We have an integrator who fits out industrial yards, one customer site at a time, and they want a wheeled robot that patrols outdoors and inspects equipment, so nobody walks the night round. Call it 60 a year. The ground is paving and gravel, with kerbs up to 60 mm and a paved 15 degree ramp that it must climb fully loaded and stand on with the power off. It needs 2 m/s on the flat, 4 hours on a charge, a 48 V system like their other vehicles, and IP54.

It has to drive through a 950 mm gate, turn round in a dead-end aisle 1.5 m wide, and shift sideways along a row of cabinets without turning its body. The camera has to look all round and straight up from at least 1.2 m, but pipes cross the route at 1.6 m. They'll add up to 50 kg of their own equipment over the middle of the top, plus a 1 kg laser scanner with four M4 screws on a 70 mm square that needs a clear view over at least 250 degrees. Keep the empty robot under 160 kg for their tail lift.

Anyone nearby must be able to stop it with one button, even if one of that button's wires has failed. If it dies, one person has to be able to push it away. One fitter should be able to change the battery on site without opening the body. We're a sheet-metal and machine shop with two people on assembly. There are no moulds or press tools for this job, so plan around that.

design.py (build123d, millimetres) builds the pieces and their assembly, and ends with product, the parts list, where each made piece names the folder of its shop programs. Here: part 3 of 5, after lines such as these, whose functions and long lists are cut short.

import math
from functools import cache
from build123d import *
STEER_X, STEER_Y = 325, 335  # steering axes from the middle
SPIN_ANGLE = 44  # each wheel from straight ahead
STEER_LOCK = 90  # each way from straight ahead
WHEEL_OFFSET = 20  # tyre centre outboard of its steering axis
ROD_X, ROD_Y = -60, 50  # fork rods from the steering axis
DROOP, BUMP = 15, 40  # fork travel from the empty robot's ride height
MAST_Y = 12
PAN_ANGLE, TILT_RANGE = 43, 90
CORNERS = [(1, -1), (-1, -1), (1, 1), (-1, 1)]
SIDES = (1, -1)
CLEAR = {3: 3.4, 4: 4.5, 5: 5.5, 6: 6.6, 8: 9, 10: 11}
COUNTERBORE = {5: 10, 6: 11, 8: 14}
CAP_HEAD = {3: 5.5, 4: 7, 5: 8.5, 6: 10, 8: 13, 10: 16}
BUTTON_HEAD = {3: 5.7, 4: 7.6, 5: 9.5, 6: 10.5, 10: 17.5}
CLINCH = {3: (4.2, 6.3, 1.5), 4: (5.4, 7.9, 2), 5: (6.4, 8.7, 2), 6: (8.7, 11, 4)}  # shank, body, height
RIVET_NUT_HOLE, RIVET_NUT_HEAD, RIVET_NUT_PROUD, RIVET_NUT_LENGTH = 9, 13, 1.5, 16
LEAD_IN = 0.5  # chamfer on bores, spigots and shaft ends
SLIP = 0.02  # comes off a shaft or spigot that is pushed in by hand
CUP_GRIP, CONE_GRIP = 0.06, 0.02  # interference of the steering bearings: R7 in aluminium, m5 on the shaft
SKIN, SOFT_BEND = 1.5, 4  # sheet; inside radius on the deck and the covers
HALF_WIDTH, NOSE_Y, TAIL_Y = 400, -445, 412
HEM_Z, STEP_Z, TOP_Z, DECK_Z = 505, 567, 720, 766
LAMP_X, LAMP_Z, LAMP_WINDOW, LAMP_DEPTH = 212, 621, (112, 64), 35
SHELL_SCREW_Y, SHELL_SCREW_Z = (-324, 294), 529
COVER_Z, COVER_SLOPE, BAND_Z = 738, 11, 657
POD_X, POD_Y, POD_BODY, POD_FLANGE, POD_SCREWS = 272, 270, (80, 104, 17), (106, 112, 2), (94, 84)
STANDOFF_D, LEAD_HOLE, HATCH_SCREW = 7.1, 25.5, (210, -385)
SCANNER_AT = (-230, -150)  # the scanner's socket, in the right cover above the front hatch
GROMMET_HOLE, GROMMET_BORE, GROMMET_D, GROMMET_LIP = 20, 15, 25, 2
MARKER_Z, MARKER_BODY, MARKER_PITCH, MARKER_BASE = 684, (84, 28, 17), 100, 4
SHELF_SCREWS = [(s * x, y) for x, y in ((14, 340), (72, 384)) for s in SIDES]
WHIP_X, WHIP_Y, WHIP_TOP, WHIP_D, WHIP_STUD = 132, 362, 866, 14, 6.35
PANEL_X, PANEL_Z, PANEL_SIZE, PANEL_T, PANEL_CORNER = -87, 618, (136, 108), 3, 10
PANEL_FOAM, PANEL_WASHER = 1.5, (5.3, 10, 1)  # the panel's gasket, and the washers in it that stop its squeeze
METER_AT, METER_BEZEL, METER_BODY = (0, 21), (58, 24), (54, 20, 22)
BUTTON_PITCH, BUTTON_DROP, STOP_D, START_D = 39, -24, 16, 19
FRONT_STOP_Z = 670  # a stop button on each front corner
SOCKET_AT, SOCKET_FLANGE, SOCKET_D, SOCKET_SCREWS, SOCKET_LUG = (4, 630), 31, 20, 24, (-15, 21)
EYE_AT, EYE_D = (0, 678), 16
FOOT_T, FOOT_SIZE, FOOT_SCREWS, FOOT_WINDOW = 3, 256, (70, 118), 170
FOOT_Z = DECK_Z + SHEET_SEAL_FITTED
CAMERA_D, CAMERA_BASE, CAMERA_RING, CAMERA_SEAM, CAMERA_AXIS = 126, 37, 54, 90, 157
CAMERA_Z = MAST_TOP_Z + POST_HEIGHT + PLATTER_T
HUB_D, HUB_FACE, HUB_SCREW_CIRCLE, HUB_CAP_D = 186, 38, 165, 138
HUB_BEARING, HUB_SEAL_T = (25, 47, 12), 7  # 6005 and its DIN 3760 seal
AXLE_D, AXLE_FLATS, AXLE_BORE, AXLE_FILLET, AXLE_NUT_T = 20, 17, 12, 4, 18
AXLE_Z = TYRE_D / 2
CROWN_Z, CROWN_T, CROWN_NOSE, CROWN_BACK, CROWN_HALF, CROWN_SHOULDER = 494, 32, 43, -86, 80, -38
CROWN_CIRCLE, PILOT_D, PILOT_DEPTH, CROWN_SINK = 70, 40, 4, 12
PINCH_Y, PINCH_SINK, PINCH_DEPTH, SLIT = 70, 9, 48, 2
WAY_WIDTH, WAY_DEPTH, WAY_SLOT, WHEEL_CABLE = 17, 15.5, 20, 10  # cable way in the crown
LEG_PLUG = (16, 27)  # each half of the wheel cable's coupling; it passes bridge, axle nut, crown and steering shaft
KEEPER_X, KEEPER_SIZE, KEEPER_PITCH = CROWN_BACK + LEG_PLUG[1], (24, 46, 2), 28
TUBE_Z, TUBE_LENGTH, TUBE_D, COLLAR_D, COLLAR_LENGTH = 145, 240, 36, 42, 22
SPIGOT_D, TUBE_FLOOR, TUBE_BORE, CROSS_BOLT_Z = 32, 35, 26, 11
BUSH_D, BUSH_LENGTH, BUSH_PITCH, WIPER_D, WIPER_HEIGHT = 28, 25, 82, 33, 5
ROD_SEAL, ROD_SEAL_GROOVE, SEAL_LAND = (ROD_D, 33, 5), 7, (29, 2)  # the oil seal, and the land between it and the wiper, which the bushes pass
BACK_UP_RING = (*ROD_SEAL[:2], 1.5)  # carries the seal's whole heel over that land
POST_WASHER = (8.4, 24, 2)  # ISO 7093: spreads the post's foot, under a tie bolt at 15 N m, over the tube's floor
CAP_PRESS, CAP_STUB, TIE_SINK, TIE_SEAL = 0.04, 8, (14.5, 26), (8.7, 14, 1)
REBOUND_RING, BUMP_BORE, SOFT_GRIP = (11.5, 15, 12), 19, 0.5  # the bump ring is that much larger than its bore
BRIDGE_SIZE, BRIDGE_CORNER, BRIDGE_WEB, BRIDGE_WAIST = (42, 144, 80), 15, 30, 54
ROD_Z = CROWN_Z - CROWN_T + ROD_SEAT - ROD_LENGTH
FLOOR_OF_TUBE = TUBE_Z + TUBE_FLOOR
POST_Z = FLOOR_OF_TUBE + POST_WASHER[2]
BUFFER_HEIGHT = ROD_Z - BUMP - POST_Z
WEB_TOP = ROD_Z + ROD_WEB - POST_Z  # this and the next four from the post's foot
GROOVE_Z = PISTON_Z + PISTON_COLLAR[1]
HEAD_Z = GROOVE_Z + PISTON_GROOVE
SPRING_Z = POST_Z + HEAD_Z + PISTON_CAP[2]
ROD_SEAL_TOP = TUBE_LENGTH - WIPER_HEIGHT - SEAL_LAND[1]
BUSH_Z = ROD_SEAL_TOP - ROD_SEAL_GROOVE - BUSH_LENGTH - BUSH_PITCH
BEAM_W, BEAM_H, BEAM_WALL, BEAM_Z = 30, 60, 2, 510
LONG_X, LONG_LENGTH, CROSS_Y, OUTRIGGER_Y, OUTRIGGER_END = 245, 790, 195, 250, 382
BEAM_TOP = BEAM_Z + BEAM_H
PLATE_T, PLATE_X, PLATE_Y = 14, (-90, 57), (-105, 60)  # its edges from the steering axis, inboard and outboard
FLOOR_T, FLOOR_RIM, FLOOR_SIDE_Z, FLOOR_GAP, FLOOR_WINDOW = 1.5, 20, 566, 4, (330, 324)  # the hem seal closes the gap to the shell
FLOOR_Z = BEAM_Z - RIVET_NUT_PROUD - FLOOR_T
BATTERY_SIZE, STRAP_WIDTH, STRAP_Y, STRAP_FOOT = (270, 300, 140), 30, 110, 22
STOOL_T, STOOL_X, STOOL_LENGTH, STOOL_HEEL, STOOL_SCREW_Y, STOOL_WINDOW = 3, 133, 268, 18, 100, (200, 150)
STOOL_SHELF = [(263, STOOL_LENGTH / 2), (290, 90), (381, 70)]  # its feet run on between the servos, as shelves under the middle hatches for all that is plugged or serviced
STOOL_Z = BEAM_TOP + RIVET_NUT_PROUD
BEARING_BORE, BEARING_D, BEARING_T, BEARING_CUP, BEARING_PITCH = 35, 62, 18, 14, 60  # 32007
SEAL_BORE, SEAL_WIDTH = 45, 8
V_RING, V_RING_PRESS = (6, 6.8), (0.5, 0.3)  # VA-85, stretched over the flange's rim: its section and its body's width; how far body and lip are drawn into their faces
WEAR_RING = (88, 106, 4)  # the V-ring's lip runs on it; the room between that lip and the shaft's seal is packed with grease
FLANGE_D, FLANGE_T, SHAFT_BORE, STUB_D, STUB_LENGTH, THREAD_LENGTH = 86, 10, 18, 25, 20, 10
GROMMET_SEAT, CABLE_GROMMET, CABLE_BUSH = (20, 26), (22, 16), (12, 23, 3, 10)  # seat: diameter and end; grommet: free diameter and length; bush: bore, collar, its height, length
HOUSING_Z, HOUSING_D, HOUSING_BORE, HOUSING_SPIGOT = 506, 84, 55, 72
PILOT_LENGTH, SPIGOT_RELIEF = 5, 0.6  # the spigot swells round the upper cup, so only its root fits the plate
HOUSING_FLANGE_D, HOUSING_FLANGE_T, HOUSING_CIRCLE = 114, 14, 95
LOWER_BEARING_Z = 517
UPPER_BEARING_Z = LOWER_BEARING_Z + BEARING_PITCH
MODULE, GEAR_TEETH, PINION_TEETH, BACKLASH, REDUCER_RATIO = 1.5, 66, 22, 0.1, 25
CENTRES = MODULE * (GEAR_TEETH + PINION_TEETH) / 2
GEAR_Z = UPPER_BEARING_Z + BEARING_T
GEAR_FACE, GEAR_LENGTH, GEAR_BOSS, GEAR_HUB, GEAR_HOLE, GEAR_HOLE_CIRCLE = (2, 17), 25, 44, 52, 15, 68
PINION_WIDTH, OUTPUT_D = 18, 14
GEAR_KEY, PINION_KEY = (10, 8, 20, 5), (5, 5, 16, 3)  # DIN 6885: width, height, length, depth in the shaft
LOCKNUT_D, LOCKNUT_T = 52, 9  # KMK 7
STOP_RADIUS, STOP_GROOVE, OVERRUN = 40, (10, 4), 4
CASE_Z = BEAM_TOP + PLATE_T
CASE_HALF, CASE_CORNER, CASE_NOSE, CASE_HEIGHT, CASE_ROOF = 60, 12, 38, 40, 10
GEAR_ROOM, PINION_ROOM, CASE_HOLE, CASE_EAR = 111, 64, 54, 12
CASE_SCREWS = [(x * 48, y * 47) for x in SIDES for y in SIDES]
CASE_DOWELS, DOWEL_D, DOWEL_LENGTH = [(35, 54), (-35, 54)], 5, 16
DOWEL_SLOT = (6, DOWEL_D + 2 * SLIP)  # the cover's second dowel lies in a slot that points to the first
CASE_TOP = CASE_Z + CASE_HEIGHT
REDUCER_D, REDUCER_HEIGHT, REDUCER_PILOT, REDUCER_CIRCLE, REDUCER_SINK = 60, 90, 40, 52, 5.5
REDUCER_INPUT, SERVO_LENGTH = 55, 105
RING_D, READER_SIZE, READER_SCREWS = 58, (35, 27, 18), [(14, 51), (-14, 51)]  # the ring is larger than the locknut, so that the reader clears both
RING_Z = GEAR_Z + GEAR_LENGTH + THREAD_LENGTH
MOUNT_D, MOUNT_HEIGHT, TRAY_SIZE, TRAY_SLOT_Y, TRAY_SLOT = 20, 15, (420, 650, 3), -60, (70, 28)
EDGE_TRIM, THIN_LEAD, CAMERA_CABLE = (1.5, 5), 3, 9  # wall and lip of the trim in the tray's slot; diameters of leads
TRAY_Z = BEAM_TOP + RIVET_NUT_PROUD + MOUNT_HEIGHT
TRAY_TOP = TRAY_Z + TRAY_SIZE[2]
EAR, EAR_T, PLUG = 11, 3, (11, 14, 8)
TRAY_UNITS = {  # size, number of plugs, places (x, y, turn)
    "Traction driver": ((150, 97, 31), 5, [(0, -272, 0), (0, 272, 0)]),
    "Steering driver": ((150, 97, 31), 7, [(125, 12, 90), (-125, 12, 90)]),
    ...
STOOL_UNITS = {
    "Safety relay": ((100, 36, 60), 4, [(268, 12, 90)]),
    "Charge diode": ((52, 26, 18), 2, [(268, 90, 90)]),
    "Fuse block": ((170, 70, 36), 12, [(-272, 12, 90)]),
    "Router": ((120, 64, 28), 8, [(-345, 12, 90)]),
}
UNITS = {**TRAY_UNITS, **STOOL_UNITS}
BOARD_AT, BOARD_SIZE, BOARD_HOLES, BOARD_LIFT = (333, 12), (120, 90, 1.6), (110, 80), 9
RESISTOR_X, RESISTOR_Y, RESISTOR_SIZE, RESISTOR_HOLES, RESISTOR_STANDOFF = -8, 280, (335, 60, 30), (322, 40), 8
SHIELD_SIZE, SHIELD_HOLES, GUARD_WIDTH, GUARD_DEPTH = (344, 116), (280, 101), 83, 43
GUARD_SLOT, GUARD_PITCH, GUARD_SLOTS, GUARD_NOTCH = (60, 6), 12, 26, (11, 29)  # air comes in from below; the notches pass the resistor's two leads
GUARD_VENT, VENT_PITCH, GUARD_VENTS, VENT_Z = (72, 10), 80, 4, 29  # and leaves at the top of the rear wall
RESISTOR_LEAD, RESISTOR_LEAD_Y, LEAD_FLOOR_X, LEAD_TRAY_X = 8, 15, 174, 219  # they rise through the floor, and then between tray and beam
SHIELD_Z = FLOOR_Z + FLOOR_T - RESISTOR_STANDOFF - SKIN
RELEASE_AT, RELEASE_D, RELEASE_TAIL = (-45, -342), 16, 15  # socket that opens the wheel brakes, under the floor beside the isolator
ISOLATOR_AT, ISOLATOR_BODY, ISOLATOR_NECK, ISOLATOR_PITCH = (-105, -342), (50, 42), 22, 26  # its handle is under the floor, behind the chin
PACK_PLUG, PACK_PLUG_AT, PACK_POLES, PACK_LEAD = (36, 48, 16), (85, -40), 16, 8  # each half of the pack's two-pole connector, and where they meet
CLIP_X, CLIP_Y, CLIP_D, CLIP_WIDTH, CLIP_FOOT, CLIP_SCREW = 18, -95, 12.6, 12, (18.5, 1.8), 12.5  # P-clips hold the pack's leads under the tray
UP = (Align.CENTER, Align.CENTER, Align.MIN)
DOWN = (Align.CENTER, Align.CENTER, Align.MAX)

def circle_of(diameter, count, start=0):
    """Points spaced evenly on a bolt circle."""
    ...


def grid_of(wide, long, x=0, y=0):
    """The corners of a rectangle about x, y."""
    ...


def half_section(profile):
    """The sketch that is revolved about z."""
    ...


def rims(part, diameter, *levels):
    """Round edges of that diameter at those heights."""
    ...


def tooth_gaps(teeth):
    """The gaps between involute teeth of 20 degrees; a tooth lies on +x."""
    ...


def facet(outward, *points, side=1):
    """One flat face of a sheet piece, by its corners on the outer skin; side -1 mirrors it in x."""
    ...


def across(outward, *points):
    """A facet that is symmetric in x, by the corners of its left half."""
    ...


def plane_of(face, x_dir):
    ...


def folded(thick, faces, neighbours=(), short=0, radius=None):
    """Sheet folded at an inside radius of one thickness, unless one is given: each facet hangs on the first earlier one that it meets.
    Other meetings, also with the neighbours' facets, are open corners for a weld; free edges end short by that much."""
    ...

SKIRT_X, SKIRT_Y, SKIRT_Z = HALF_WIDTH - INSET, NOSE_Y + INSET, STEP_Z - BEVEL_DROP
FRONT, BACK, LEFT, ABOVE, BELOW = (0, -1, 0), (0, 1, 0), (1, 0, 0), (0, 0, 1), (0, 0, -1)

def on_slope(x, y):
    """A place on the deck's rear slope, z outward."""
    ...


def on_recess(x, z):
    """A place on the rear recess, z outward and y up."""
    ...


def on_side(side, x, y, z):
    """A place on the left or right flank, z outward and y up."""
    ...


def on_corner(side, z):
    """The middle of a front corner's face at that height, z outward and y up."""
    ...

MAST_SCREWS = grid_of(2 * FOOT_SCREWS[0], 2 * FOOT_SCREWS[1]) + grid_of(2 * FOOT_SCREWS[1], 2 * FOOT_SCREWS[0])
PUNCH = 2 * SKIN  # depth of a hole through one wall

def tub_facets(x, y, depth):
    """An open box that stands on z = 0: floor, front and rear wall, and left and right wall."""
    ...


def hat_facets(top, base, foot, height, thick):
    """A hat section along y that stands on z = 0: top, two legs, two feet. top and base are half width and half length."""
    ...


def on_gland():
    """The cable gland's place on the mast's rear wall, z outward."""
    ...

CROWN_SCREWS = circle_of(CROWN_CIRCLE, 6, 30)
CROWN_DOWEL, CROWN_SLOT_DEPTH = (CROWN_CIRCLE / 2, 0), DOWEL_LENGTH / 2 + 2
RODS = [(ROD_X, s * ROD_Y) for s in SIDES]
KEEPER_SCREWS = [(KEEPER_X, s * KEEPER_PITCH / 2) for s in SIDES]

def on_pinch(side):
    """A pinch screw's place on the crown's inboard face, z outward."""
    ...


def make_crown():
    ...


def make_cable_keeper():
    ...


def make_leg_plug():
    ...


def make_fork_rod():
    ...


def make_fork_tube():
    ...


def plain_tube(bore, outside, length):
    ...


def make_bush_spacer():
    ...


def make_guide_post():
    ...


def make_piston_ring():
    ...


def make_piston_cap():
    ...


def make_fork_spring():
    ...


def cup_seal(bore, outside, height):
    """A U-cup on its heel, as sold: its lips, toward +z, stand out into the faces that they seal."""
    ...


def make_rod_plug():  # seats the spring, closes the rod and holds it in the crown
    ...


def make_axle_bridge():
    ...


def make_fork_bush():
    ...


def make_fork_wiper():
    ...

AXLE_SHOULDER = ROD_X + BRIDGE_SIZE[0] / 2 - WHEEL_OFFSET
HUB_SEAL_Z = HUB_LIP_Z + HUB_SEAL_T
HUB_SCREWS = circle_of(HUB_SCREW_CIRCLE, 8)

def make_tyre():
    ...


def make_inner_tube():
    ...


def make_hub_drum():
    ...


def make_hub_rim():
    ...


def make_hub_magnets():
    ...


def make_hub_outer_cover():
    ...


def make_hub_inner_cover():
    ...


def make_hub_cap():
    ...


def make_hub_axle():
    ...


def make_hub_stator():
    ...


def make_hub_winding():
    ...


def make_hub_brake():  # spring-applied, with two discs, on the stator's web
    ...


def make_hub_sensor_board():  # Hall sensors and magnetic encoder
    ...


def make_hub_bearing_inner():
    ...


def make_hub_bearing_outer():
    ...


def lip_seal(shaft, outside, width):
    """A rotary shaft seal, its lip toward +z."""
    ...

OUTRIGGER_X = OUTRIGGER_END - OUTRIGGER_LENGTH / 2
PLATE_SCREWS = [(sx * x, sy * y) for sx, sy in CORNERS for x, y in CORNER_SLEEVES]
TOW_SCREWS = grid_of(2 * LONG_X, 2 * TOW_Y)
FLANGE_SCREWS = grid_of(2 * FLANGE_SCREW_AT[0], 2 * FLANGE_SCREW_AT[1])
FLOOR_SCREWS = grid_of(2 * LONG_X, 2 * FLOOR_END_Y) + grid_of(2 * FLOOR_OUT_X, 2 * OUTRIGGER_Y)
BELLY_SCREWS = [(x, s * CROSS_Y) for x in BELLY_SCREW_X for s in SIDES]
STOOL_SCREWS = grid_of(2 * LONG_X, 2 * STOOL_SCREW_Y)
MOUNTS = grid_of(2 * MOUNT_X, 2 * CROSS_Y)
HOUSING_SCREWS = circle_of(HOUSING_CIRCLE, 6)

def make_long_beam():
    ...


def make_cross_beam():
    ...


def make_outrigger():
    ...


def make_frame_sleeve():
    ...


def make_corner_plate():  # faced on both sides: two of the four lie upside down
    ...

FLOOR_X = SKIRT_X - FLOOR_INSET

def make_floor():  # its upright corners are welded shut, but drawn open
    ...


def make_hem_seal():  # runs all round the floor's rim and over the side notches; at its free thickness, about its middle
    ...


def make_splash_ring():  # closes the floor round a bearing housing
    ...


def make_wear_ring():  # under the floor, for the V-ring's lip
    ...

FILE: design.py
def make_mast_stool():  # carries the deck and the mast
    height = DECK_Z - SKIN - STOOL_Z
    heel = (LONG_X - STOOL_HEEL, STOOL_LENGTH / 2)
    shelf = [(x, -y, STOOL_T) for x, y in [heel, *STOOL_SHELF]] + [(x, y, STOOL_T) for x, y in [heel, *STOOL_SHELF][::-1]]
    faces = hat_facets((STOOL_X, STOOL_LENGTH / 2), heel, STOOL_HEEL, height, STOOL_T)[:3] + [facet(ABOVE, *shelf, side=s) for s in SIDES]
    with BuildPart() as stool:
        add(folded(STOOL_T, faces))
        for leg, side in zip(faces[1:3], SIDES):
            with BuildSketch(plane_of(leg, (0, side, 0))):
                RectangleRounded(*STOOL_WINDOW, 20)
            extrude(amount=-STOOL_T, mode=Mode.SUBTRACT)
        with BuildSketch(Plane.XY.offset(height)):
            RectangleRounded(FOOT_WINDOW, FOOT_WINDOW, 20)
            with Locations(*MAST_SCREWS):
                Circle(CLINCH[6][0] / 2)
        extrude(amount=-STOOL_T, mode=Mode.SUBTRACT)
        with Locations(*STOOL_SCREWS):
            Hole(CLEAR[6] / 2, 2 * STOOL_T)
        for places, d in ((STOOL_UNIT_SCREWS, 4), (BOARD_SCREWS, 3)):
            with Locations(*[(p.position.X, p.position.Y - MAST_Y) for p in places]):
                Hole(CLINCH[d][0] / 2, 2 * STOOL_T)
    return stool.part


# ---- Steering unit
SEAT_Z, HUB_Z = LOWER_BEARING_Z - CROWN_Z, GEAR_Z - CROWN_Z  # on the shaft, from its flange's underside
NUT_Z = HUB_Z + GEAR_LENGTH
STUB_Z = NUT_Z + THREAD_LENGTH
KEY_Z = HUB_Z + 1 + GEAR_KEY[2] / 2
RELIEF_D, RELIEF_WIDTH = BEARING_BORE - 2.5, 3
SHAFT_PILOT = [(PILOT_D - SLIP, -PILOT_DEPTH, LEAD_IN), (PILOT_D - SLIP, 0), (FLANGE_D, 0, LEAD_IN)]
SHAFT_STEM = [(FLANGE_D, FLANGE_T, LEAD_IN), (SEAL_BORE, FLANGE_T), (SEAL_BORE, SEAT_Z, 1), (BEARING_BORE + CONE_GRIP, SEAT_Z), (BEARING_BORE + CONE_GRIP, SEAT_Z + BEARING_T),
              (BEARING_BORE - SLIP, SEAT_Z + BEARING_T + 1), (BEARING_BORE - SLIP, NUT_Z - RELIEF_WIDTH), (RELIEF_D, NUT_Z - RELIEF_WIDTH), (RELIEF_D, NUT_Z),
              (BEARING_BORE - SLIP, NUT_Z), (BEARING_BORE - SLIP, STUB_Z, 1.2), (STUB_D - SLIP, STUB_Z), (STUB_D - SLIP, STUB_Z + STUB_LENGTH, LEAD_IN)]
SHAFT_INSIDE = [(SHAFT_BORE, STUB_Z + STUB_LENGTH, 1), (SHAFT_BORE, GROMMET_SEAT[1]), GROMMET_SEAT, (GROMMET_SEAT[0], -PILOT_DEPTH, 1)]


def key_outline(key):
    """A key or its seat as seen along x."""
    with BuildSketch(Plane.YZ) as outline:
        SlotOverall(key[2], key[0], rotation=90)
    return outline.sketch


def make_steering_shaft():
    with BuildPart() as shaft:
        revolve(half_section(SHAFT_PILOT + SHAFT_STEM + SHAFT_INSIDE))
        with Locations(*CROWN_SCREWS):
            Hole(8 / 2)  # M8
        with Locations(CROWN_DOWEL):
            Hole(DOWEL_D / 2)
        extrude(Pos(BEARING_BORE / 2 - GEAR_KEY[3], 0, KEY_Z) * key_outline(GEAR_KEY), GEAR_KEY[1], mode=Mode.SUBTRACT)
    return shaft.part


def make_v_ring():  # stands on the crown, its lip bent against the wear ring
    (section, body), lip = V_RING, FLOOR_Z - WEAR_RING[2] - CROWN_Z + V_RING_PRESS[1]
    shape = [(0, 0), (0.7, 0), (1, 0.7 * body), (0.3, 0.8 * body), (1.05, lip - 1), (1, lip), (0, body)]
    with BuildPart() as ring:
        revolve(half_section([(FLANGE_D + 2 * (a * section - V_RING_PRESS[0]), z) for a, z in shape]))
    return ring.part


def make_cable_grommet():  # closes the shaft's bore round the leg cable; it hangs from z = 0
    with BuildPart() as grommet:
        Cylinder(CABLE_GROMMET[0] / 2, CABLE_GROMMET[1], align=DOWN)
        Hole(WHEEL_CABLE / 2)
    return grommet.part


def make_cable_bush():  # keeps the leg cable off the shaft's mouth
    bore, collar, high, length = CABLE_BUSH
    with BuildPart() as bush:
        revolve(half_section([(bore, -length), (SHAFT_BORE, -length, LEAD_IN), (SHAFT_BORE, 0), (collar, 0), (collar, high), (bore, high)]))
        fillet(rims(bush.part, bore, high), high)
    return bush.part


HOUSING_SEAT, HOUSING_HEIGHT = BEAM_TOP - HOUSING_Z, GEAR_Z - HOUSING_Z
LOWER_SHOULDER, UPPER_SHOULDER = LOWER_BEARING_Z + BEARING_T - HOUSING_Z, UPPER_BEARING_Z - HOUSING_Z
HOUSING_FOOT = [(HOUSING_D, 0, 1), (HOUSING_D, HOUSING_SEAT - HOUSING_FLANGE_T), (HOUSING_FLANGE_D, HOUSING_SEAT - HOUSING_FLANGE_T, LEAD_IN)]
HOUSING_HEAD = [(HOUSING_FLANGE_D, HOUSING_SEAT, LEAD_IN), (HOUSING_SPIGOT - 2 * SLIP, HOUSING_SEAT), (HOUSING_SPIGOT - 2 * SLIP, HOUSING_SEAT + PILOT_LENGTH),
                (HOUSING_SPIGOT - SPIGOT_RELIEF, HOUSING_SEAT + PILOT_LENGTH + 1), (HOUSING_SPIGOT - SPIGOT_RELIEF, HOUSING_HEIGHT, 1)]
CUP_SEAT = BEARING_D - CUP_GRIP
HOUSING_INSIDE = [(CUP_SEAT, HOUSING_HEIGHT, 1), (CUP_SEAT, UPPER_SHOULDER), (HOUSING_BORE, UPPER_SHOULDER), (HOUSING_BORE, LOWER_SHOULDER), (CUP_SEAT, LOWER_SHOULDER), (CUP_SEAT, 0, 1)]


def make_bearing_housing():
    with BuildPart() as housing:
        revolve(half_section(HOUSING_FOOT + HOUSING_HEAD + HOUSING_INSIDE))
        with Locations(*HOUSING_SCREWS):
            Hole(8 / 2)  # M8
    return housing.part


def tip_diameter(teeth):
    return MODULE * (teeth + 2)


def keyway_to(bore, key):
    return bore / 2 - key[3] + key[1] + 0.3


GEAR_RIM = [(GEAR_BOSS, 0), (GEAR_BOSS, GEAR_FACE[0]), (tip_diameter(GEAR_TEETH), GEAR_FACE[0]), (tip_diameter(GEAR_TEETH), GEAR_FACE[1]), (GEAR_HUB, GEAR_FACE[1]), (GEAR_HUB, GEAR_LENGTH, LEAD_IN)]
GEAR_BORE = [(BEARING_BORE, GEAR_LENGTH, LEAD_IN), (BEARING_BORE, 0, LEAD_IN)]
GEAR_HOLES, STOP_HOLES = circle_of(GEAR_HOLE_CIRCLE, 6), circle_of(2 * STOP_RADIUS, 2, 90)


def make_steering_gear():
    with BuildPart() as gear:
        revolve(half_section(GEAR_RIM + GEAR_BORE))
        with Locations(*GEAR_HOLES):
            Hole(GEAR_HOLE / 2)
        with Locations(*STOP_HOLES):
            Hole(5 / 2)  # M5: the stop screw goes into the one that faces away from the pinion
        Box(keyway_to(BEARING_BORE, GEAR_KEY), GEAR_KEY[0], GEAR_LENGTH, align=(Align.MIN, Align.CENTER, Align.MIN), mode=Mode.SUBTRACT)
        extrude(tooth_gaps(GEAR_TEETH), GEAR_LENGTH, mode=Mode.SUBTRACT)
    return gear.part


PINION_RIM = [(tip_diameter(PINION_TEETH), 0), (tip_diameter(PINION_TEETH), PINION_WIDTH)]
PINION_BORE = [(OUTPUT_D, PINION_WIDTH, LEAD_IN), (OUTPUT_D, 0)]


def make_steering_pinion():
    with BuildPart() as pinion:
        revolve(half_section(PINION_RIM + PINION_BORE))
        Box(keyway_to(OUTPUT_D, PINION_KEY), PINION_KEY[0], PINION_WIDTH, align=(Align.MIN, Align.CENTER, Align.MIN), mode=Mode.SUBTRACT)
        extrude(tooth_gaps(PINION_TEETH), PINION_WIDTH, mode=Mode.SUBTRACT)
    return pinion.part


REDUCER_SCREWS = circle_of(REDUCER_CIRCLE, 4, 45)
CEILING = CASE_HEIGHT - CASE_ROOF


def case_outline():
    with BuildSketch() as outline:
        RectangleRounded(2 * CASE_HALF, 2 * CASE_HALF, CASE_CORNER)
        SlotCenterPoint((0, -CENTRES / 2), (0, 0), 2 * CASE_NOSE)
        fillet(outline.vertices().filter_by(lambda v: abs(v.Y + CASE_HALF) < 0.01 and abs(v.X) < CASE_NOSE + 1), 5.5)
    return outline.sketch


def case_wall():
    with BuildSketch() as outline:
        Circle(CASE_HALF)
        SlotCenterPoint((0, -CENTRES / 2), (0, 0), 2 * CASE_NOSE)
        fillet(outline.vertices().filter_by(lambda v: abs(math.hypot(v.X, v.Y) - CASE_HALF) < 0.01 and v.Y < -1), 10)
    return outline.sketch


def case_room():
    with BuildSketch() as room:
        Circle(GEAR_ROOM / 2)
        with Locations((0, -CENTRES)):
            Circle(PINION_ROOM / 2)
    return room.sketch


def stop_groove():
    with BuildSketch() as groove:
        SlotArc(CenterArc((0, 0), STOP_RADIUS, 90 - STEER_LOCK - OVERRUN, 2 * (STEER_LOCK + OVERRUN)), STOP_GROOVE[0])
    return groove.sketch


def dowel_slot():
    with BuildSketch() as slot:
        with Locations(CASE_DOWELS[1]):
            SlotOverall(*DOWEL_SLOT)
    return slot.sketch


def make_gear_cover():
    with BuildPart() as cover:
        extrude(case_outline(), CASE_EAR)
        extrude(case_wall(), CASE_HEIGHT)
        extrude(case_room(), CEILING, mode=Mode.SUBTRACT)
        extrude(stop_groove(), CEILING + STOP_GROOVE[1], mode=Mode.SUBTRACT)
        Hole(CASE_HOLE / 2)
        with Locations((0, -CENTRES)):
            Hole(REDUCER_PILOT / 2)
        chamfer(rims(cover.part, REDUCER_PILOT, CASE_HEIGHT), LEAD_IN)
        with Locations(*[Location((x, y - CENTRES, CEILING), (180, 0, 0)) for x, y in REDUCER_SCREWS]):
            CounterBoreHole(CLEAR[5] / 2, COUNTERBORE[5] / 2, REDUCER_SINK, CASE_ROOF)
        with Locations(*CASE_SCREWS):
            Hole(CLEAR[6] / 2)
        with Locations(*[(*p, CASE_HEIGHT) for p in READER_SCREWS]):
            Hole(3 / 2, CASE_ROOF)  # M3
        with Locations(CASE_DOWELS[0]):
            Hole(DOWEL_D / 2)
        extrude(dowel_slot(), CASE_EAR, mode=Mode.SUBTRACT)
    return cover.part


CUP_BORE, CUP_FLARE = 52.5, 7.5  # the taper bearing's outer raceway


def make_taper_cup():
    with BuildPart() as cup:
        revolve(half_section([(CUP_BORE, 0), (BEARING_D, 0, 1), (BEARING_D, BEARING_CUP), (CUP_BORE + CUP_FLARE, BEARING_CUP)]))
    return cup.part


def make_taper_cone():
    race = lambda z: CUP_BORE + CUP_FLARE * z / BEARING_CUP - 0.08
    with BuildPart() as cone:  # the rollers and their cage are drawn as one ring
        revolve(half_section([(BEARING_BORE, 0), (42, 0), (42, 2), (race(2), 2), (race(14), 14), (47, 15), (47, BEARING_T), (BEARING_BORE, BEARING_T, 1)]))
    return cone.part


def make_locknut():
    with BuildPart() as nut:
        revolve(half_section([(BEARING_BORE, 0), (LOCKNUT_D - 8, 0), (LOCKNUT_D, 2), (LOCKNUT_D, LOCKNUT_T), (BEARING_BORE, LOCKNUT_T)]))
        with PolarLocations(LOCKNUT_D / 2, 4):
            Box(4, 5, 2 * LOCKNUT_T, mode=Mode.SUBTRACT)
    return nut.part


def make_key(key):
    with BuildPart() as feather:
        extrude(key_outline(key), key[1])
    return feather.part


OUTPUT_SHOULDER = GEAR_Z + PINION_WIDTH - CASE_TOP  # below the reducer's face
OUTPUT_END = OUTPUT_SHOULDER - PINION_WIDTH + 0.5
OUTPUT_KEY_Z = OUTPUT_SHOULDER - 1 - PINION_KEY[2] / 2
SERVO_Z = REDUCER_HEIGHT - REDUCER_D / 2


def make_steering_reducer():
    with BuildPart() as reducer:
        Cylinder(REDUCER_D / 2 - 0.5, SERVO_Z, align=UP)
        Cylinder(REDUCER_PILOT / 2 - SLIP / 2, 3, align=DOWN)
        with BuildSketch(Plane.XZ.offset(-REDUCER_D / 2)):
            with Locations((0, SERVO_Z)):
                RectangleRounded(REDUCER_D, REDUCER_D, 5)
        extrude(amount=REDUCER_D / 2 + REDUCER_INPUT)
        Hole(8.55, 25)
        with Locations(*REDUCER_SCREWS):
            Cylinder(5 / 2, 11, align=UP, mode=Mode.SUBTRACT)  # M5
    return reducer.part


def make_steering_servo():
    with BuildPart() as servo:
        with BuildSketch(Plane.XZ.offset(REDUCER_INPUT)):
            with Locations((0, SERVO_Z)):
                Rectangle(REDUCER_D, REDUCER_D)
            chamfer(vertices(), 7)
        extrude(amount=SERVO_LENGTH - 28)
        with Locations(Location((0, -REDUCER_INPUT, SERVO_Z), (90, 0, 0))):
            Cylinder(REDUCER_D / 2 - 3, SERVO_LENGTH, align=UP)  # encoder cap
            Cylinder(7, SERVO_LENGTH + 10, align=UP)  # keyed plug
    return servo.part


def make_reducer_output():
    with BuildPart() as output:
        revolve(half_section([(5, OUTPUT_END), (OUTPUT_D - SLIP, OUTPUT_END, 0.3), (OUTPUT_D - SLIP, OUTPUT_SHOULDER), (17, OUTPUT_SHOULDER), (17, 24.9), (0, 24.9), (0, OUTPUT_END + 13), (5, OUTPUT_END + 13)]))
        extrude(Pos(OUTPUT_D / 2 - PINION_KEY[3], 0, OUTPUT_KEY_Z) * key_outline(PINION_KEY), PINION_KEY[1], mode=Mode.SUBTRACT)
    return output.part


RING_HUB, RING_SCREW_Z = 38, 14


def make_encoder_ring():
    with BuildPart() as ring:
        revolve(half_section([(STUB_D, 0, 0.3), (RING_D, 0), (RING_D, 10), (RING_HUB, 10), (RING_HUB, 18, 0.5), (STUB_D, 18)]))
        with Locations(Location((0, 0, RING_SCREW_Z), (0, 90, 0))):
            Cylinder(4 / 2, RING_HUB, align=UP, mode=Mode.SUBTRACT)  # M4
    return ring.part


def make_encoder_reader():
    with BuildPart() as reader:
        with BuildSketch():
            with Locations((0, RING_D / 2 + 0.5)):
                RectangleRounded(*READER_SIZE[:2], 1.5, align=(Align.CENTER, Align.MIN))
            with Locations(*READER_SCREWS):
                Circle(CLEAR[3] / 2, mode=Mode.SUBTRACT)
        extrude(amount=READER_SIZE[2])
    return reader.part


# ---- Electrics
def unit_places(name):
    return [Location((x, y, TRAY_TOP if name in TRAY_UNITS else STOOL_Z + STOOL_T), (0, 0, turn)) for x, y, turn in UNITS[name][2]]


def unit_holes(name):
    """Four screws in the ears of a wide unit, two in a narrow one."""
    long, wide, _ = UNITS[name][0]
    return grid_of(long - EAR, wide - 2 * EAR) if wide > 90 else [(s * (long - EAR) / 2, 0) for s in SIDES]


def unit_plugs(name):
    (long, _, high), count, _ = UNITS[name]
    return [((k + 0.5 - count / 2) * (long - 2 * EAR) / count, 0, high) for k in range(count)]


TRAY_UNIT_SCREWS, STOOL_UNIT_SCREWS = [[place * Pos(*p) for name in units for place in unit_places(name) for p in unit_holes(name)] for units in (TRAY_UNITS, STOOL_UNITS)]
BOARD = Location((*BOARD_AT, STOOL_Z + STOOL_T + BOARD_LIFT), (0, 0, 90))
BOARD_SCREWS = [BOARD * Pos(*p) for p in grid_of(*BOARD_HOLES)]
CLIP_SCREWS = [(s * (CLIP_X + CLIP_SCREW), CLIP_Y) for s in SIDES]

def make_unit(name, fins=0):
    """A bought case with two ears, and a row of keyed plugs on top."""
    long, wide, high = UNITS[name][0]
    with BuildPart() as case:
        with BuildSketch():
            RectangleRounded(long, wide, 3)
            with Locations(*unit_holes(name)):
                Circle(CLEAR[4] / 2, mode=Mode.SUBTRACT)
        extrude(amount=EAR_T)
        with BuildSketch():
            RectangleRounded(long - 2 * EAR, wide, 3)
        extrude(amount=high)
        if fins:
            with Locations(*[(0, s * (PLUG[1] + 4 + 6 * k), high) for s in SIDES for k in range(fins)]):
                Box(long, 3.5, 16, mode=Mode.SUBTRACT)
        with Locations(*unit_plugs(name)):
            Box(*PLUG, align=UP)
    return case.part


def make_tray():
    with BuildPart() as tray:
        with BuildSketch():
            RectangleRounded(*TRAY_SIZE[:2], 12)
            with Locations((0, TRAY_SLOT_Y)):
                SlotOverall(*TRAY_SLOT, mode=Mode.SUBTRACT)
            with Locations(*MOUNTS):
                Circle(CLEAR[6] / 2, mode=Mode.SUBTRACT)
            with Locations(*[(p.position.X, p.position.Y) for p in TRAY_UNIT_SCREWS]):
                Circle(CLINCH[4][0] / 2, mode=Mode.SUBTRACT)
            with Locations(*CLIP_SCREWS):
                Circle(CLINCH[5][0] / 2, mode=Mode.SUBTRACT)
        extrude(amount=TRAY_SIZE[2])
    return tray.part


def make_edge_trim():
    (long, wide), (skin, lip) = TRAY_SLOT, EDGE_TRIM
    with BuildPart() as trim:
        with BuildSketch():
            SlotOverall(long, wide)
        extrude(amount=TRAY_SIZE[2])
        with BuildSketch(Plane.XY.offset(-skin), Plane.XY.offset(TRAY_SIZE[2])):
            SlotOverall(long + 2 * lip, wide + 2 * lip)
        extrude(amount=skin)
        with BuildSketch():
            SlotOverall(long - 2 * skin, wide - 2 * skin)
        extrude(amount=2 * TRAY_SIZE[2], both=True, mode=Mode.SUBTRACT)
    return trim.part


def make_control_board():
    with BuildPart() as board:
        with BuildSketch():
            Rectangle(*BOARD_SIZE[:2])
            with GridLocations(*BOARD_HOLES, 2, 2):
                Circle(3.2 / 2, mode=Mode.SUBTRACT)
        extrude(amount=BOARD_SIZE[2])
    return board.part


def make_battery():
    with BuildPart() as battery:
        with BuildSketch(Plane.XZ):
            RectangleRounded(BATTERY_SIZE[0], BATTERY_SIZE[2], 4, align=(Align.CENTER, Align.MIN))
        extrude(amount=BATTERY_SIZE[1] / 2, both=True)
        with Locations((*PACK_PLUG_AT, BATTERY_SIZE[2])):
            Box(*PACK_PLUG, align=(Align.CENTER, Align.MAX, Align.MIN))  # its keyed socket
    return battery.part


def make_pack_plug():  # its nose, inside the pack's socket, is left out
    with BuildPart() as plug:
        Box(*PACK_PLUG, align=(Align.CENTER, Align.MIN, Align.MIN))
        chamfer(plug.edges().filter_by(Axis.Y), 1.5)
    return plug.part


def make_lead_clip():  # band and rubber lining are drawn as one
    with BuildPart() as clip:
        with BuildSketch(Plane.XZ):
            Rectangle(*CLIP_FOOT, align=(Align.MIN, Align.MIN))
            with Locations((0, CLIP_D / 2)):
                Circle(CLIP_D / 2)
                Circle(PACK_LEAD / 2, mode=Mode.SUBTRACT)
        extrude(amount=CLIP_WIDTH / 2, both=True)
        with Locations((CLIP_SCREW, 0)):
            Hole(CLEAR[5] / 2)
    return clip.part


def make_isolator():
    body, high = ISOLATOR_BODY
    with BuildPart() as isolator:
        revolve(half_section([(0, -8), (ISOLATOR_NECK, -8), (ISOLATOR_NECK, 0), (body, 0), (body, high, 2), (0, high)]))
        Box(20, 6, 18, align=DOWN)  # handle
        with Locations((0, 0, high)):
            with GridLocations(ISOLATOR_PITCH, 0, 2, 1):
                Box(*PLUG, align=UP)
    return isolator.part


def make_brake_resistor():
    long, wide, high = RESISTOR_SIZE
    with BuildPart() as resistor:
        with BuildSketch():
            Rectangle(long, wide)
            with GridLocations(*RESISTOR_HOLES, 2, 2):
                Circle(CLEAR[4] / 2, mode=Mode.SUBTRACT)
        extrude(amount=EAR_T)
        with BuildSketch(Plane.YZ):
            RectangleRounded(wide, high, 3, align=(Align.CENTER, Align.MIN))
        extrude(amount=long / 2 - EAR - 2, both=True)
    return resistor.part


def make_heat_shield():
    with BuildPart() as shield:
        with BuildSketch():
            RectangleRounded(*SHIELD_SIZE, 3)
            with GridLocations(*SHIELD_HOLES, 2, 2):
                Circle(CLEAR[4] / 2, mode=Mode.SUBTRACT)
            with GridLocations(*RESISTOR_HOLES, 2, 2):
                Circle(STANDOFF_D / 2, mode=Mode.SUBTRACT)
        extrude(amount=SKIN)
    return shield.part


def make_resistor_guard():
    (x, far_y), y, depth = [size / 2 for size in SHIELD_SIZE], GUARD_WIDTH / 2, GUARD_DEPTH - SKIN
    flanges = [across(BELOW, (x, s * y, depth), (x, s * far_y, depth)) for s in SIDES]
    with BuildPart() as guard:
        add(folded(SKIN, tub_facets(x, y, depth) + flanges))
        with BuildSketch():
            with GridLocations(GUARD_PITCH, 0, GUARD_SLOTS, 1):
                SlotOverall(*GUARD_SLOT, rotation=90)
        extrude(amount=SKIN, mode=Mode.SUBTRACT)
        with BuildSketch(Plane.XZ.offset(-y)):
            with Locations((0, VENT_Z)):
                with GridLocations(VENT_PITCH, 0, GUARD_VENTS, 1):
                    SlotOverall(*GUARD_VENT)
        extrude(amount=SKIN, mode=Mode.SUBTRACT)
        with BuildSketch(Plane.YZ.offset(x)):
            with Locations(*[(s * RESISTOR_LEAD_Y, GUARD_DEPTH) for s in SIDES]):
                SlotOverall(2 * GUARD_NOTCH[1], GUARD_NOTCH[0], rotation=90)
        extrude(amount=-SKIN, mode=Mode.SUBTRACT)
        with Locations(*[(*p, depth) for p in grid_of(*SHIELD_HOLES)]):
            Hole(CLEAR[4] / 2, PUNCH)
    return guard.part


def make_release_socket():  # M12, with its screw cap on; the scanner's socket has the same shape
    with BuildPart() as socket:
        revolve(half_section([(0, -RELEASE_TAIL), (RELEASE_D, -RELEASE_TAIL), (RELEASE_D, 0), (20, 0), (20, 4), (15, 4), (15, 17, 1), (0, 17)]))
    return socket.part


def make_rubber_mount():
    with BuildPart() as mount:
        revolve(half_section([(0, -12), (6, -12), (6, 0), (MOUNT_D, 0), (MOUNT_D, MOUNT_HEIGHT), (6, MOUNT_HEIGHT), (6, MOUNT_HEIGHT - 8), (0, MOUNT_HEIGHT - 8)]))
    return mount.part


# ---- Standard parts
def hexagon(across_flats):
    with BuildSketch() as shape:
        RegularPolygon(across_flats / 2, 6, major_radius=False)
    return shape.sketch


@cache
def make_cap_screw(d, length):  # ISO 4762
    with BuildPart() as screw:
        revolve(half_section([(0, -length), (d, -length, 0.5), (d, 0), (CAP_HEAD[d], 0), (CAP_HEAD[d], d, d / 10), (0, d)]))
        extrude(Pos(0, 0, d) * hexagon(round(1.6 * d - 0.3) / 2), -0.55 * d, mode=Mode.SUBTRACT)
    return screw.part


@cache
def make_button_screw(d, length):  # ISO 7380
    head, high = BUTTON_HEAD[d], 0.55 * d
    with BuildPart() as screw:
        revolve(half_section([(0, -length), (d, -length, 0.5), (d, 0), (head, 0), (head, 0.15 * high), (0.9 * head, 0.4 * high), (0.7 * head, 0.72 * high), (0.45 * head, high), (0, high)]))
        extrude(Pos(0, 0, high) * hexagon(0.6 * d), -0.6 * high, mode=Mode.SUBTRACT)
    return screw.part


def make_set_screw(d, length):  # ISO 4026
    with BuildPart() as screw:
        revolve(half_section([(0, -length), (d, -length, 0.5), (d, 0), (0, 0)]))
        extrude(hexagon(d / 2), -d / 2, mode=Mode.SUBTRACT)
    return screw.part


def make_nut(bore, across_flats, height):
    with BuildPart() as nut:
        extrude(hexagon(across_flats), height)
        Hole(bore / 2)
    return nut.part


@cache
def make_clinch_nut(d):
    shank, body, height = CLINCH[d]
    with BuildPart() as nut:
        revolve(half_section([(d, -0.9), (shank, -0.9), (shank, 0), (body, 0), (body, height), (d, height)]))
    return nut.part


def make_rivet_nut():
    foot = RIVET_NUT_PROUD - RIVET_NUT_LENGTH
    with BuildPart() as nut:
        revolve(half_section([(6, foot), (RIVET_NUT_HOLE, foot, 0.4), (RIVET_NUT_HOLE, 0), (RIVET_NUT_HEAD, 0), (RIVET_NUT_HEAD, RIVET_NUT_PROUD), (7.2, RIVET_NUT_PROUD), (7.2, -4), (6, -4)]))
    return nut.part


def make_dowel():  # ISO 2338
    with BuildPart() as pin:
        revolve(half_section([(0, 0), (DOWEL_D, 0, 0.5), (DOWEL_D, DOWEL_LENGTH, 0.5), (0, DOWEL_LENGTH)]))
    return pin.part


def make_post(d, across_flats, height, stud, depth):
    """A hexagon standoff with a stud below and a tapped hole above."""
    with BuildPart() as post:
        extrude(hexagon(across_flats), height)
        Cylinder(d / 2, stud, align=DOWN)
        with Locations((0, 0, height)):
            Hole(d / 2, depth)
    return post.part


def make_grommet(cable):
    """A blind grommet, its skin pierced for the cable; the sheet's outer face lies on z = 0."""
    with BuildPart() as grommet:
        with Locations((0, 0, GROMMET_LIP / 2), (0, 0, -SKIN - GROMMET_LIP / 2)):
            Cylinder(GROMMET_D / 2, GROMMET_LIP)
        fillet(grommet.edges(), 0.4 * GROMMET_LIP)
        Cylinder(GROMMET_HOLE / 2, SKIN, align=DOWN)
        with Locations((0, 0, 0.6 * GROMMET_LIP)):
            Cylinder(GROMMET_BORE / 2, SKIN + 2 * GROMMET_LIP, align=DOWN, mode=Mode.SUBTRACT)
        Hole(cable / 2)
    return grommet.part


# ---- Where the links stand
def heading(sx, sy):
    """The direction in which a leg's axle points outboard."""
    return math.degrees(math.atan2(sy * math.sin(math.radians(SPIN_ANGLE)), sx * math.cos(math.radians(SPIN_ANGLE))))


def pinion_turn(sx, sy):
    """Puts a gap of the pinion on the gear's nearest tooth."""
    toward = -90 * sy
    return toward + 180 + 180 / PINION_TEETH + (toward - heading(sx, sy)) * GEAR_TEETH / PINION_TEETH


FLIP = Rot(180, 0, 0)
LEGS = [Location((sx * STEER_X, sy * STEER_Y, 0), (0, 0, heading(sx, sy))) for sx, sy in CORNERS]
CASES = [Location((sx * STEER_X, sy * STEER_Y, 0), (0, 0, 90 - 90 * sy)) for sx, sy in CORNERS]
PLATES = [Location((sx * STEER_X, sy * STEER_Y, BEAM_TOP + PLATE_T / 2), (90 - 90 * sy, 90 - 90 * sx, 0)) for sx, sy in CORNERS]
REDUCERS = [case * Pos(0, -CENTRES, CASE_TOP) for case in CASES]
OUTPUTS = [Location(reducer.position, (0, 0, pinion_turn(*corner))) for reducer, corner in zip(REDUCERS, CORNERS)]
CROWNS = [leg * Pos(0, 0, CROWN_Z) for leg in LEGS]
FORKS = [leg * Pos(*rod) for leg in LEGS for rod in RODS]
WHEELS = [leg * Plane((WHEEL_OFFSET, 0, AXLE_Z), (0, 1, 0), (1, 0, 0)).location for leg in LEGS]
HUB_SEATS = [side * Pos(0, 0, HUB_FACE - HUB_BEARING[2]) for side in (Pos(), FLIP)]
TAPER_SEATS = [Pos(0, 0, LOWER_BEARING_Z + BEARING_T) * FLIP, Pos(0, 0, UPPER_BEARING_Z)]
HOME = [Pos()]
MAST = Pos(0, MAST_Y, FOOT_Z + FOOT_T)
CAMERA = Pos(0, MAST_Y, CAMERA_Z)
PAN = CAMERA * Rot(0, 0, PAN_ANGLE)
TILT = PAN * Pos(0, 0, CAMERA_AXIS)
LAMPS = [Location((s * LAMP_X, NOSE_Y + SKIN + LAMP_DEPTH, LAMP_Z), (90, 0, 0)) for s in SIDES]
MARKERS = [on_side(s, HALF_WIDTH + SKIN, 0, MARKER_Z) for s in SIDES]
MARKER_SCREWS = [(s * MARKER_PITCH / 2, 0) for s in SIDES]
PODS = [Pos(s * POD_X, POD_Y, COVER_Z) for s in SIDES]
WHIPS = [on_slope(s * WHIP_X, WHIP_Y) for s in SIDES]
SHELF_SEATS = [on_slope(*p) for p in SHELF_SCREWS]
PANEL_SEAT, SOCKET, EYE = on_recess(PANEL_X, PANEL_Z), on_recess(*SOCKET_AT), on_recess(*EYE_AT)
PANEL = PANEL_SEAT * Pos(0, 0, PANEL_WASHER[2])
HATCH_SCREWS = [(s * HATCH_SCREW[0], HATCH_SCREW[1]) for s in SIDES]
SWITCH, STOP, START = [PANEL * Pos(k * BUTTON_PITCH, BUTTON_DROP, PANEL_T) for k in (-1, 0, 1)]
FRONT_STOPS = [on_corner(s, FRONT_STOP_Z) for s in SIDES]
STOPS = [STOP, *FRONT_STOPS]
METER = PANEL * Pos(*METER_AT, PANEL_T)
ISOLATOR = Pos(*ISOLATOR_AT, FLOOR_Z + FLOOR_T)
GLAND = MAST * on_gland()
RELEASE = Pos(*RELEASE_AT, FLOOR_Z) * FLIP
SCANNER = Pos(*SCANNER_AT, COVER_Z)
SHIELD = Pos(RESISTOR_X, RESISTOR_Y, SHIELD_Z)
RESISTOR = SHIELD * Pos(0, 0, SKIN - RESISTOR_STANDOFF) * FLIP
CLIPS = [Location((s * CLIP_X, CLIP_Y, TRAY_Z), (0, 0, 90 - 90 * s)) * FLIP for s in SIDES]
COUPLINGS = [crown * Location((KEEPER_X, 0, WAY_DEPTH - CROWN_T - LEG_PLUG[0] / 2), (0, 90, 0)) for crown in CROWNS]
UNIT_SCREWS = TRAY_UNIT_SCREWS + STOOL_UNIT_SCREWS
SHELL_SCREWS = [(s, x, y) for s in SIDES for x, y in zip((SKIRT_X, HALF_WIDTH), SHELL_SCREW_Y)]
SHELL_SEATS = [on_side(*screw, SHELL_SCREW_Z) for screw in SHELL_SCREWS]


def at(bases, points=((0, 0),), z=0, turn=Pos()):
    """Places at those points and that height on each of the bases."""
    return [base * Pos(*p, z) * turn for base in bases for p in points]


def at_mast(points):
    return [(x, y + MAST_Y) for x, y in points]


def copies(piece, places):
    return [place * piece for place in places]


if __name__ == "__main__":
    assembly = Compound(children=[
        *copies(make_long_beam(), at(HOME, [(s * LONG_X, 0) for s in SIDES], BEAM_Z + BEAM_H / 2)),  # Long beam
        *copies(make_cross_beam(), at(HOME, [(0, s * CROSS_Y) for s in SIDES], BEAM_Z + BEAM_H / 2, Rot(0, 0, 90))),  # Cross beam
        *copies(make_outrigger(), [Location((sx * OUTRIGGER_X, sy * OUTRIGGER_Y, BEAM_Z + BEAM_H / 2), (0, 0, -90 * sx)) for sx, sy in CORNERS]),  # Outrigger
        *copies(make_frame_sleeve(), at(HOME, PLATE_SCREWS + TOW_SCREWS, BEAM_Z)),  # Frame sleeve
        *copies(make_corner_plate(), PLATES),  # Corner plate
        *copies(make_cap_screw(10, 35), at(HOME, PLATE_SCREWS, CASE_Z)),  # Plate screw
        *copies(make_rivet_nut(), at(HOME, FLOOR_SCREWS + BELLY_SCREWS, BEAM_Z, FLIP)),  # Lower rivet nut
        *copies(make_rivet_nut(), at(HOME, MOUNTS + at_mast(STOOL_SCREWS), BEAM_TOP)),  # Upper rivet nut
        *copies(make_dowel(), at(CASES, CASE_DOWELS, CASE_Z - DOWEL_LENGTH / 2)),  # Cover dowel
        *copies(make_bearing_housing(), at(CASES, z=HOUSING_Z)),  # Bearing housing
        *copies(make_button_screw(6, 16), at(HOME, FLOOR_SCREWS, FLOOR_Z, FLIP)),  # Floor screw
        *copies(make_button_screw(10, 20), at(HOME, TOW_SCREWS, FLOOR_Z, FLIP)),  # Tow screw
        *copies(make_cap_screw(8, 30), at(CASES, HOUSING_SCREWS, CASE_Z)),  # Housing screw
        *copies(make_taper_cup(), [case * seat for case in CASES for seat in TAPER_SEATS]),  # Taper cup
        *copies(make_taper_cone(), [leg * seat for leg in LEGS for seat in TAPER_SEATS]),  # Taper cone
        *copies(lip_seal(SEAL_BORE, BEARING_D, SEAL_WIDTH), at(CASES, z=HOUSING_Z + 1)),  # Steering seal
        *copies(make_steering_shaft(), CROWNS),  # Steering shaft
        *copies(make_v_ring(), CROWNS),  # V-ring
        *copies(make_key(GEAR_KEY), at(CROWNS, [(BEARING_BORE / 2 - GEAR_KEY[3], 0)], KEY_Z)),  # Gear key
        *copies(make_steering_gear(), at(LEGS, z=GEAR_Z)),  # Steering gear
        *copies(make_cap_screw(5, 12), [leg * Pos(0, sx * sy * STOP_RADIUS, GEAR_Z + GEAR_FACE[1]) for leg, (sx, sy) in zip(LEGS, CORNERS)]),  # Stop screw
        *copies(make_locknut(), at(CROWNS, z=NUT_Z)),  # Locknut
        *copies(make_gear_cover(), at(CASES, z=CASE_Z)),  # Gear cover
        *copies(make_cap_screw(6, 25), at(CASES, CASE_SCREWS, CASE_Z + CASE_EAR)),  # Cover screw
        *copies(make_steering_reducer(), REDUCERS),  # Steering reducer
        *copies(make_steering_servo(), REDUCERS),  # Steering servo
        *copies(make_reducer_output(), OUTPUTS),  # Reducer output
        *copies(make_cap_screw(5, 12), at(REDUCERS, REDUCER_SCREWS, REDUCER_SINK - CASE_ROOF, FLIP)),  # Reducer screw
        *copies(make_key(PINION_KEY), at(OUTPUTS, [(OUTPUT_D / 2 - PINION_KEY[3], 0)], OUTPUT_KEY_Z)),  # Pinion key
        *copies(make_steering_pinion(), at(OUTPUTS, z=GEAR_Z - CASE_TOP)),  # Steering pinion
        *copies(plain_tube(5.3, 20, 2), at(OUTPUTS, z=GEAR_Z - CASE_TOP, turn=FLIP)),  # Pinion washer
        *copies(make_cap_screw(5, 12), at(OUTPUTS, z=GEAR_Z - CASE_TOP - 2, turn=FLIP)),  # Pinion screw
        *copies(make_encoder_ring(), at(LEGS, z=RING_Z)),  # Encoder ring
        *copies(make_set_screw(4, 6), at(LEGS, [((STUB_D - SLIP) / 2 + 6, 0)], RING_Z + RING_SCREW_Z, Rot(0, 90, 0))),  # Ring screw
        *copies(make_encoder_reader(), at(CASES, z=CASE_TOP)),  # Encoder reader
        *copies(make_cap_screw(3, 25), at(CASES, READER_SCREWS, CASE_TOP + READER_SIZE[2])),  # Reader screw
        *copies(make_crown(), CROWNS),  # Crown
        *copies(make_dowel(), at(CROWNS, [CROWN_DOWEL], -DOWEL_LENGTH / 2)),  # Crown dowel
        *copies(make_cap_screw(8, 30), at(CROWNS, CROWN_SCREWS, CROWN_SINK - CROWN_T, FLIP)),  # Crown screw
        *copies(make_cap_screw(8, 35), [crown * on_pinch(s) * Pos(0, 0, -PINCH_SINK) for crown in CROWNS for s in SIDES]),  # Pinch screw
        *copies(make_cable_grommet(), at(CROWNS, z=GROMMET_SEAT[1])),  # Cable grommet
        *copies(make_cable_bush(), at(CROWNS, z=STUB_Z + STUB_LENGTH)),  # Cable bush
        *copies(make_leg_plug(), COUPLINGS),  # Leg socket
        *copies(make_leg_plug(), at(COUPLINGS, turn=FLIP)),  # Motor plug
        *copies(make_cable_keeper(), at(CROWNS, [(KEEPER_X, 0)], -CROWN_T)),  # Cable keeper
        *copies(make_button_screw(4, 10), at(CROWNS, KEEPER_SCREWS, -CROWN_T - KEEPER_SIZE[2], FLIP)),  # Keeper screw
        *copies(make_fork_rod(), at(FORKS, z=ROD_Z)),  # Fork rod
        *copies(make_fork_tube(), at(FORKS, z=TUBE_Z)),  # Fork tube
        *copies(make_fork_bush(), at(FORKS, z=TUBE_Z + BUSH_Z)),  # Lower bush
        *copies(make_bush_spacer(), at(FORKS, z=TUBE_Z + BUSH_Z + BUSH_LENGTH)),  # Bush spacer
        *copies(make_fork_bush(), at(FORKS, z=TUBE_Z + BUSH_Z + BUSH_PITCH)),  # Upper bush
        *copies(cup_seal(*ROD_SEAL), at(FORKS, z=TUBE_Z + ROD_SEAL_TOP - BACK_UP_RING[2], turn=FLIP)),  # Rod seal
        *copies(plain_tube(*BACK_UP_RING), at(FORKS, z=TUBE_Z + ROD_SEAL_TOP, turn=FLIP)),  # Back-up ring
        *copies(make_fork_wiper(), at(FORKS, z=TUBE_Z + TUBE_LENGTH - WIPER_HEIGHT)),  # Wiper
        *copies(plain_tube(*POST_WASHER), at(FORKS, z=FLOOR_OF_TUBE)),  # Post washer
        *copies(plain_tube(BUMP_BORE, TUBE_BORE + SOFT_GRIP, BUFFER_HEIGHT), at(FORKS, z=POST_Z)),  # Bump ring
        *copies(make_fork_spring(), at(FORKS, z=SPRING_Z)),  # Fork spring
        *copies(make_guide_post(), at(FORKS, z=POST_Z)),  # Guide post
        *copies(make_piston_ring(), at(FORKS, z=POST_Z + GROOVE_Z)),  # Piston ring
        *copies(make_piston_cap(), at(FORKS, z=POST_Z + HEAD_Z)),  # Piston cap
        *copies(plain_tube(*REBOUND_RING), at(FORKS, z=POST_Z + WEB_TOP + DROOP)),  # Rebound ring
        *copies(plain_tube(*TIE_SEAL), at(FORKS, z=TUBE_Z + TIE_SINK[1], turn=FLIP)),  # Tie washer
        *copies(make_cap_screw(8, 25), at(FORKS, z=TUBE_Z + TIE_SINK[1] - TIE_SEAL[2], turn=FLIP)),  # Tie bolt
        *copies(make_rod_plug(), at(FORKS, z=CROWN_Z)),  # Rod plug
        *copies(make_axle_bridge(), at(LEGS, [(ROD_X, 0)], TUBE_Z)),  # Axle bridge
        *copies(make_cap_screw(8, 16), at(FORKS, [(-BRIDGE_SIZE[0] / 2, 0)], TUBE_Z + CROSS_BOLT_Z, Rot(0, -90, 0))),  # Cross bolt
        *copies(make_hub_axle(), WHEELS),  # Hub axle
        *copies(make_hub_stator(), WHEELS),  # Hub stator
        *copies(make_hub_winding(), WHEELS),  # Hub winding
        *copies(make_hub_brake(), WHEELS),  # Hub brake
        *copies(make_hub_sensor_board(), WHEELS),  # Hub sensor board
        *copies(make_hub_bearing_inner(), [wheel * seat for wheel in WHEELS for seat in HUB_SEATS]),  # Hub bearing inner
        *copies(make_hub_bearing_outer(), [wheel * seat for wheel in WHEELS for seat in HUB_SEATS]),  # Hub bearing outer
        *copies(lip_seal(*HUB_BEARING[:2], HUB_SEAL_T), at(WHEELS, z=-HUB_SEAL_Z)),  # Hub seal
        *copies(make_hub_magnets(), WHEELS),  # Hub magnets
        *copies(make_hub_drum(), WHEELS),  # Hub drum
        *copies(make_hub_rim(), WHEELS),  # Hub rim
        *copies(make_hub_inner_cover(), at(WHEELS, turn=FLIP)),  # Hub inner cover
        *copies(make_hub_outer_cover(), WHEELS),  # Hub outer cover
        *copies(make_hub_cap(), at(WHEELS, z=HUB_FACE)),  # Hub cap
        *copies(make_button_screw(5, 16), at(WHEELS, HUB_SCREWS, HUB_FACE)),  # Hub screw
        *copies(make_button_screw(5, 16), at(at(WHEELS, turn=FLIP), HUB_SCREWS, HUB_FACE)),  # Inner hub screw
        *copies(make_tyre(), WHEELS),  # Tyre
        *copies(make_inner_tube(), WHEELS),  # Inner tube
        *copies(plain_tube(21, 37, 3), at(WHEELS, z=AXLE_SHOULDER - BRIDGE_WEB, turn=FLIP)),  # Axle washer
        *copies(make_nut(AXLE_D, 30, AXLE_NUT_T), at(WHEELS, z=AXLE_SHOULDER - BRIDGE_WEB - 3, turn=FLIP)),  # Axle nut
        Pos() * make_floor(),  # Floor-1
        *copies(make_clinch_nut(5), [on_side(s, FLOOR_X - FLOOR_T, y, SHELL_SCREW_Z) * FLIP for s, _, y in SHELL_SCREWS]),  # Floor nut
        *copies(make_splash_ring(), at(CASES, z=FLOOR_Z + FLOOR_T)),  # Splash ring
        *copies(make_wear_ring(), at(CASES, z=FLOOR_Z - WEAR_RING[2])),  # Wear ring
        Pos() * make_hem_seal(),  # Hem seal-1
        *copies(make_clinch_nut(6), at(HOME, FLANGE_SCREWS, FLOOR_Z + FLOOR_T)),  # Flange nut
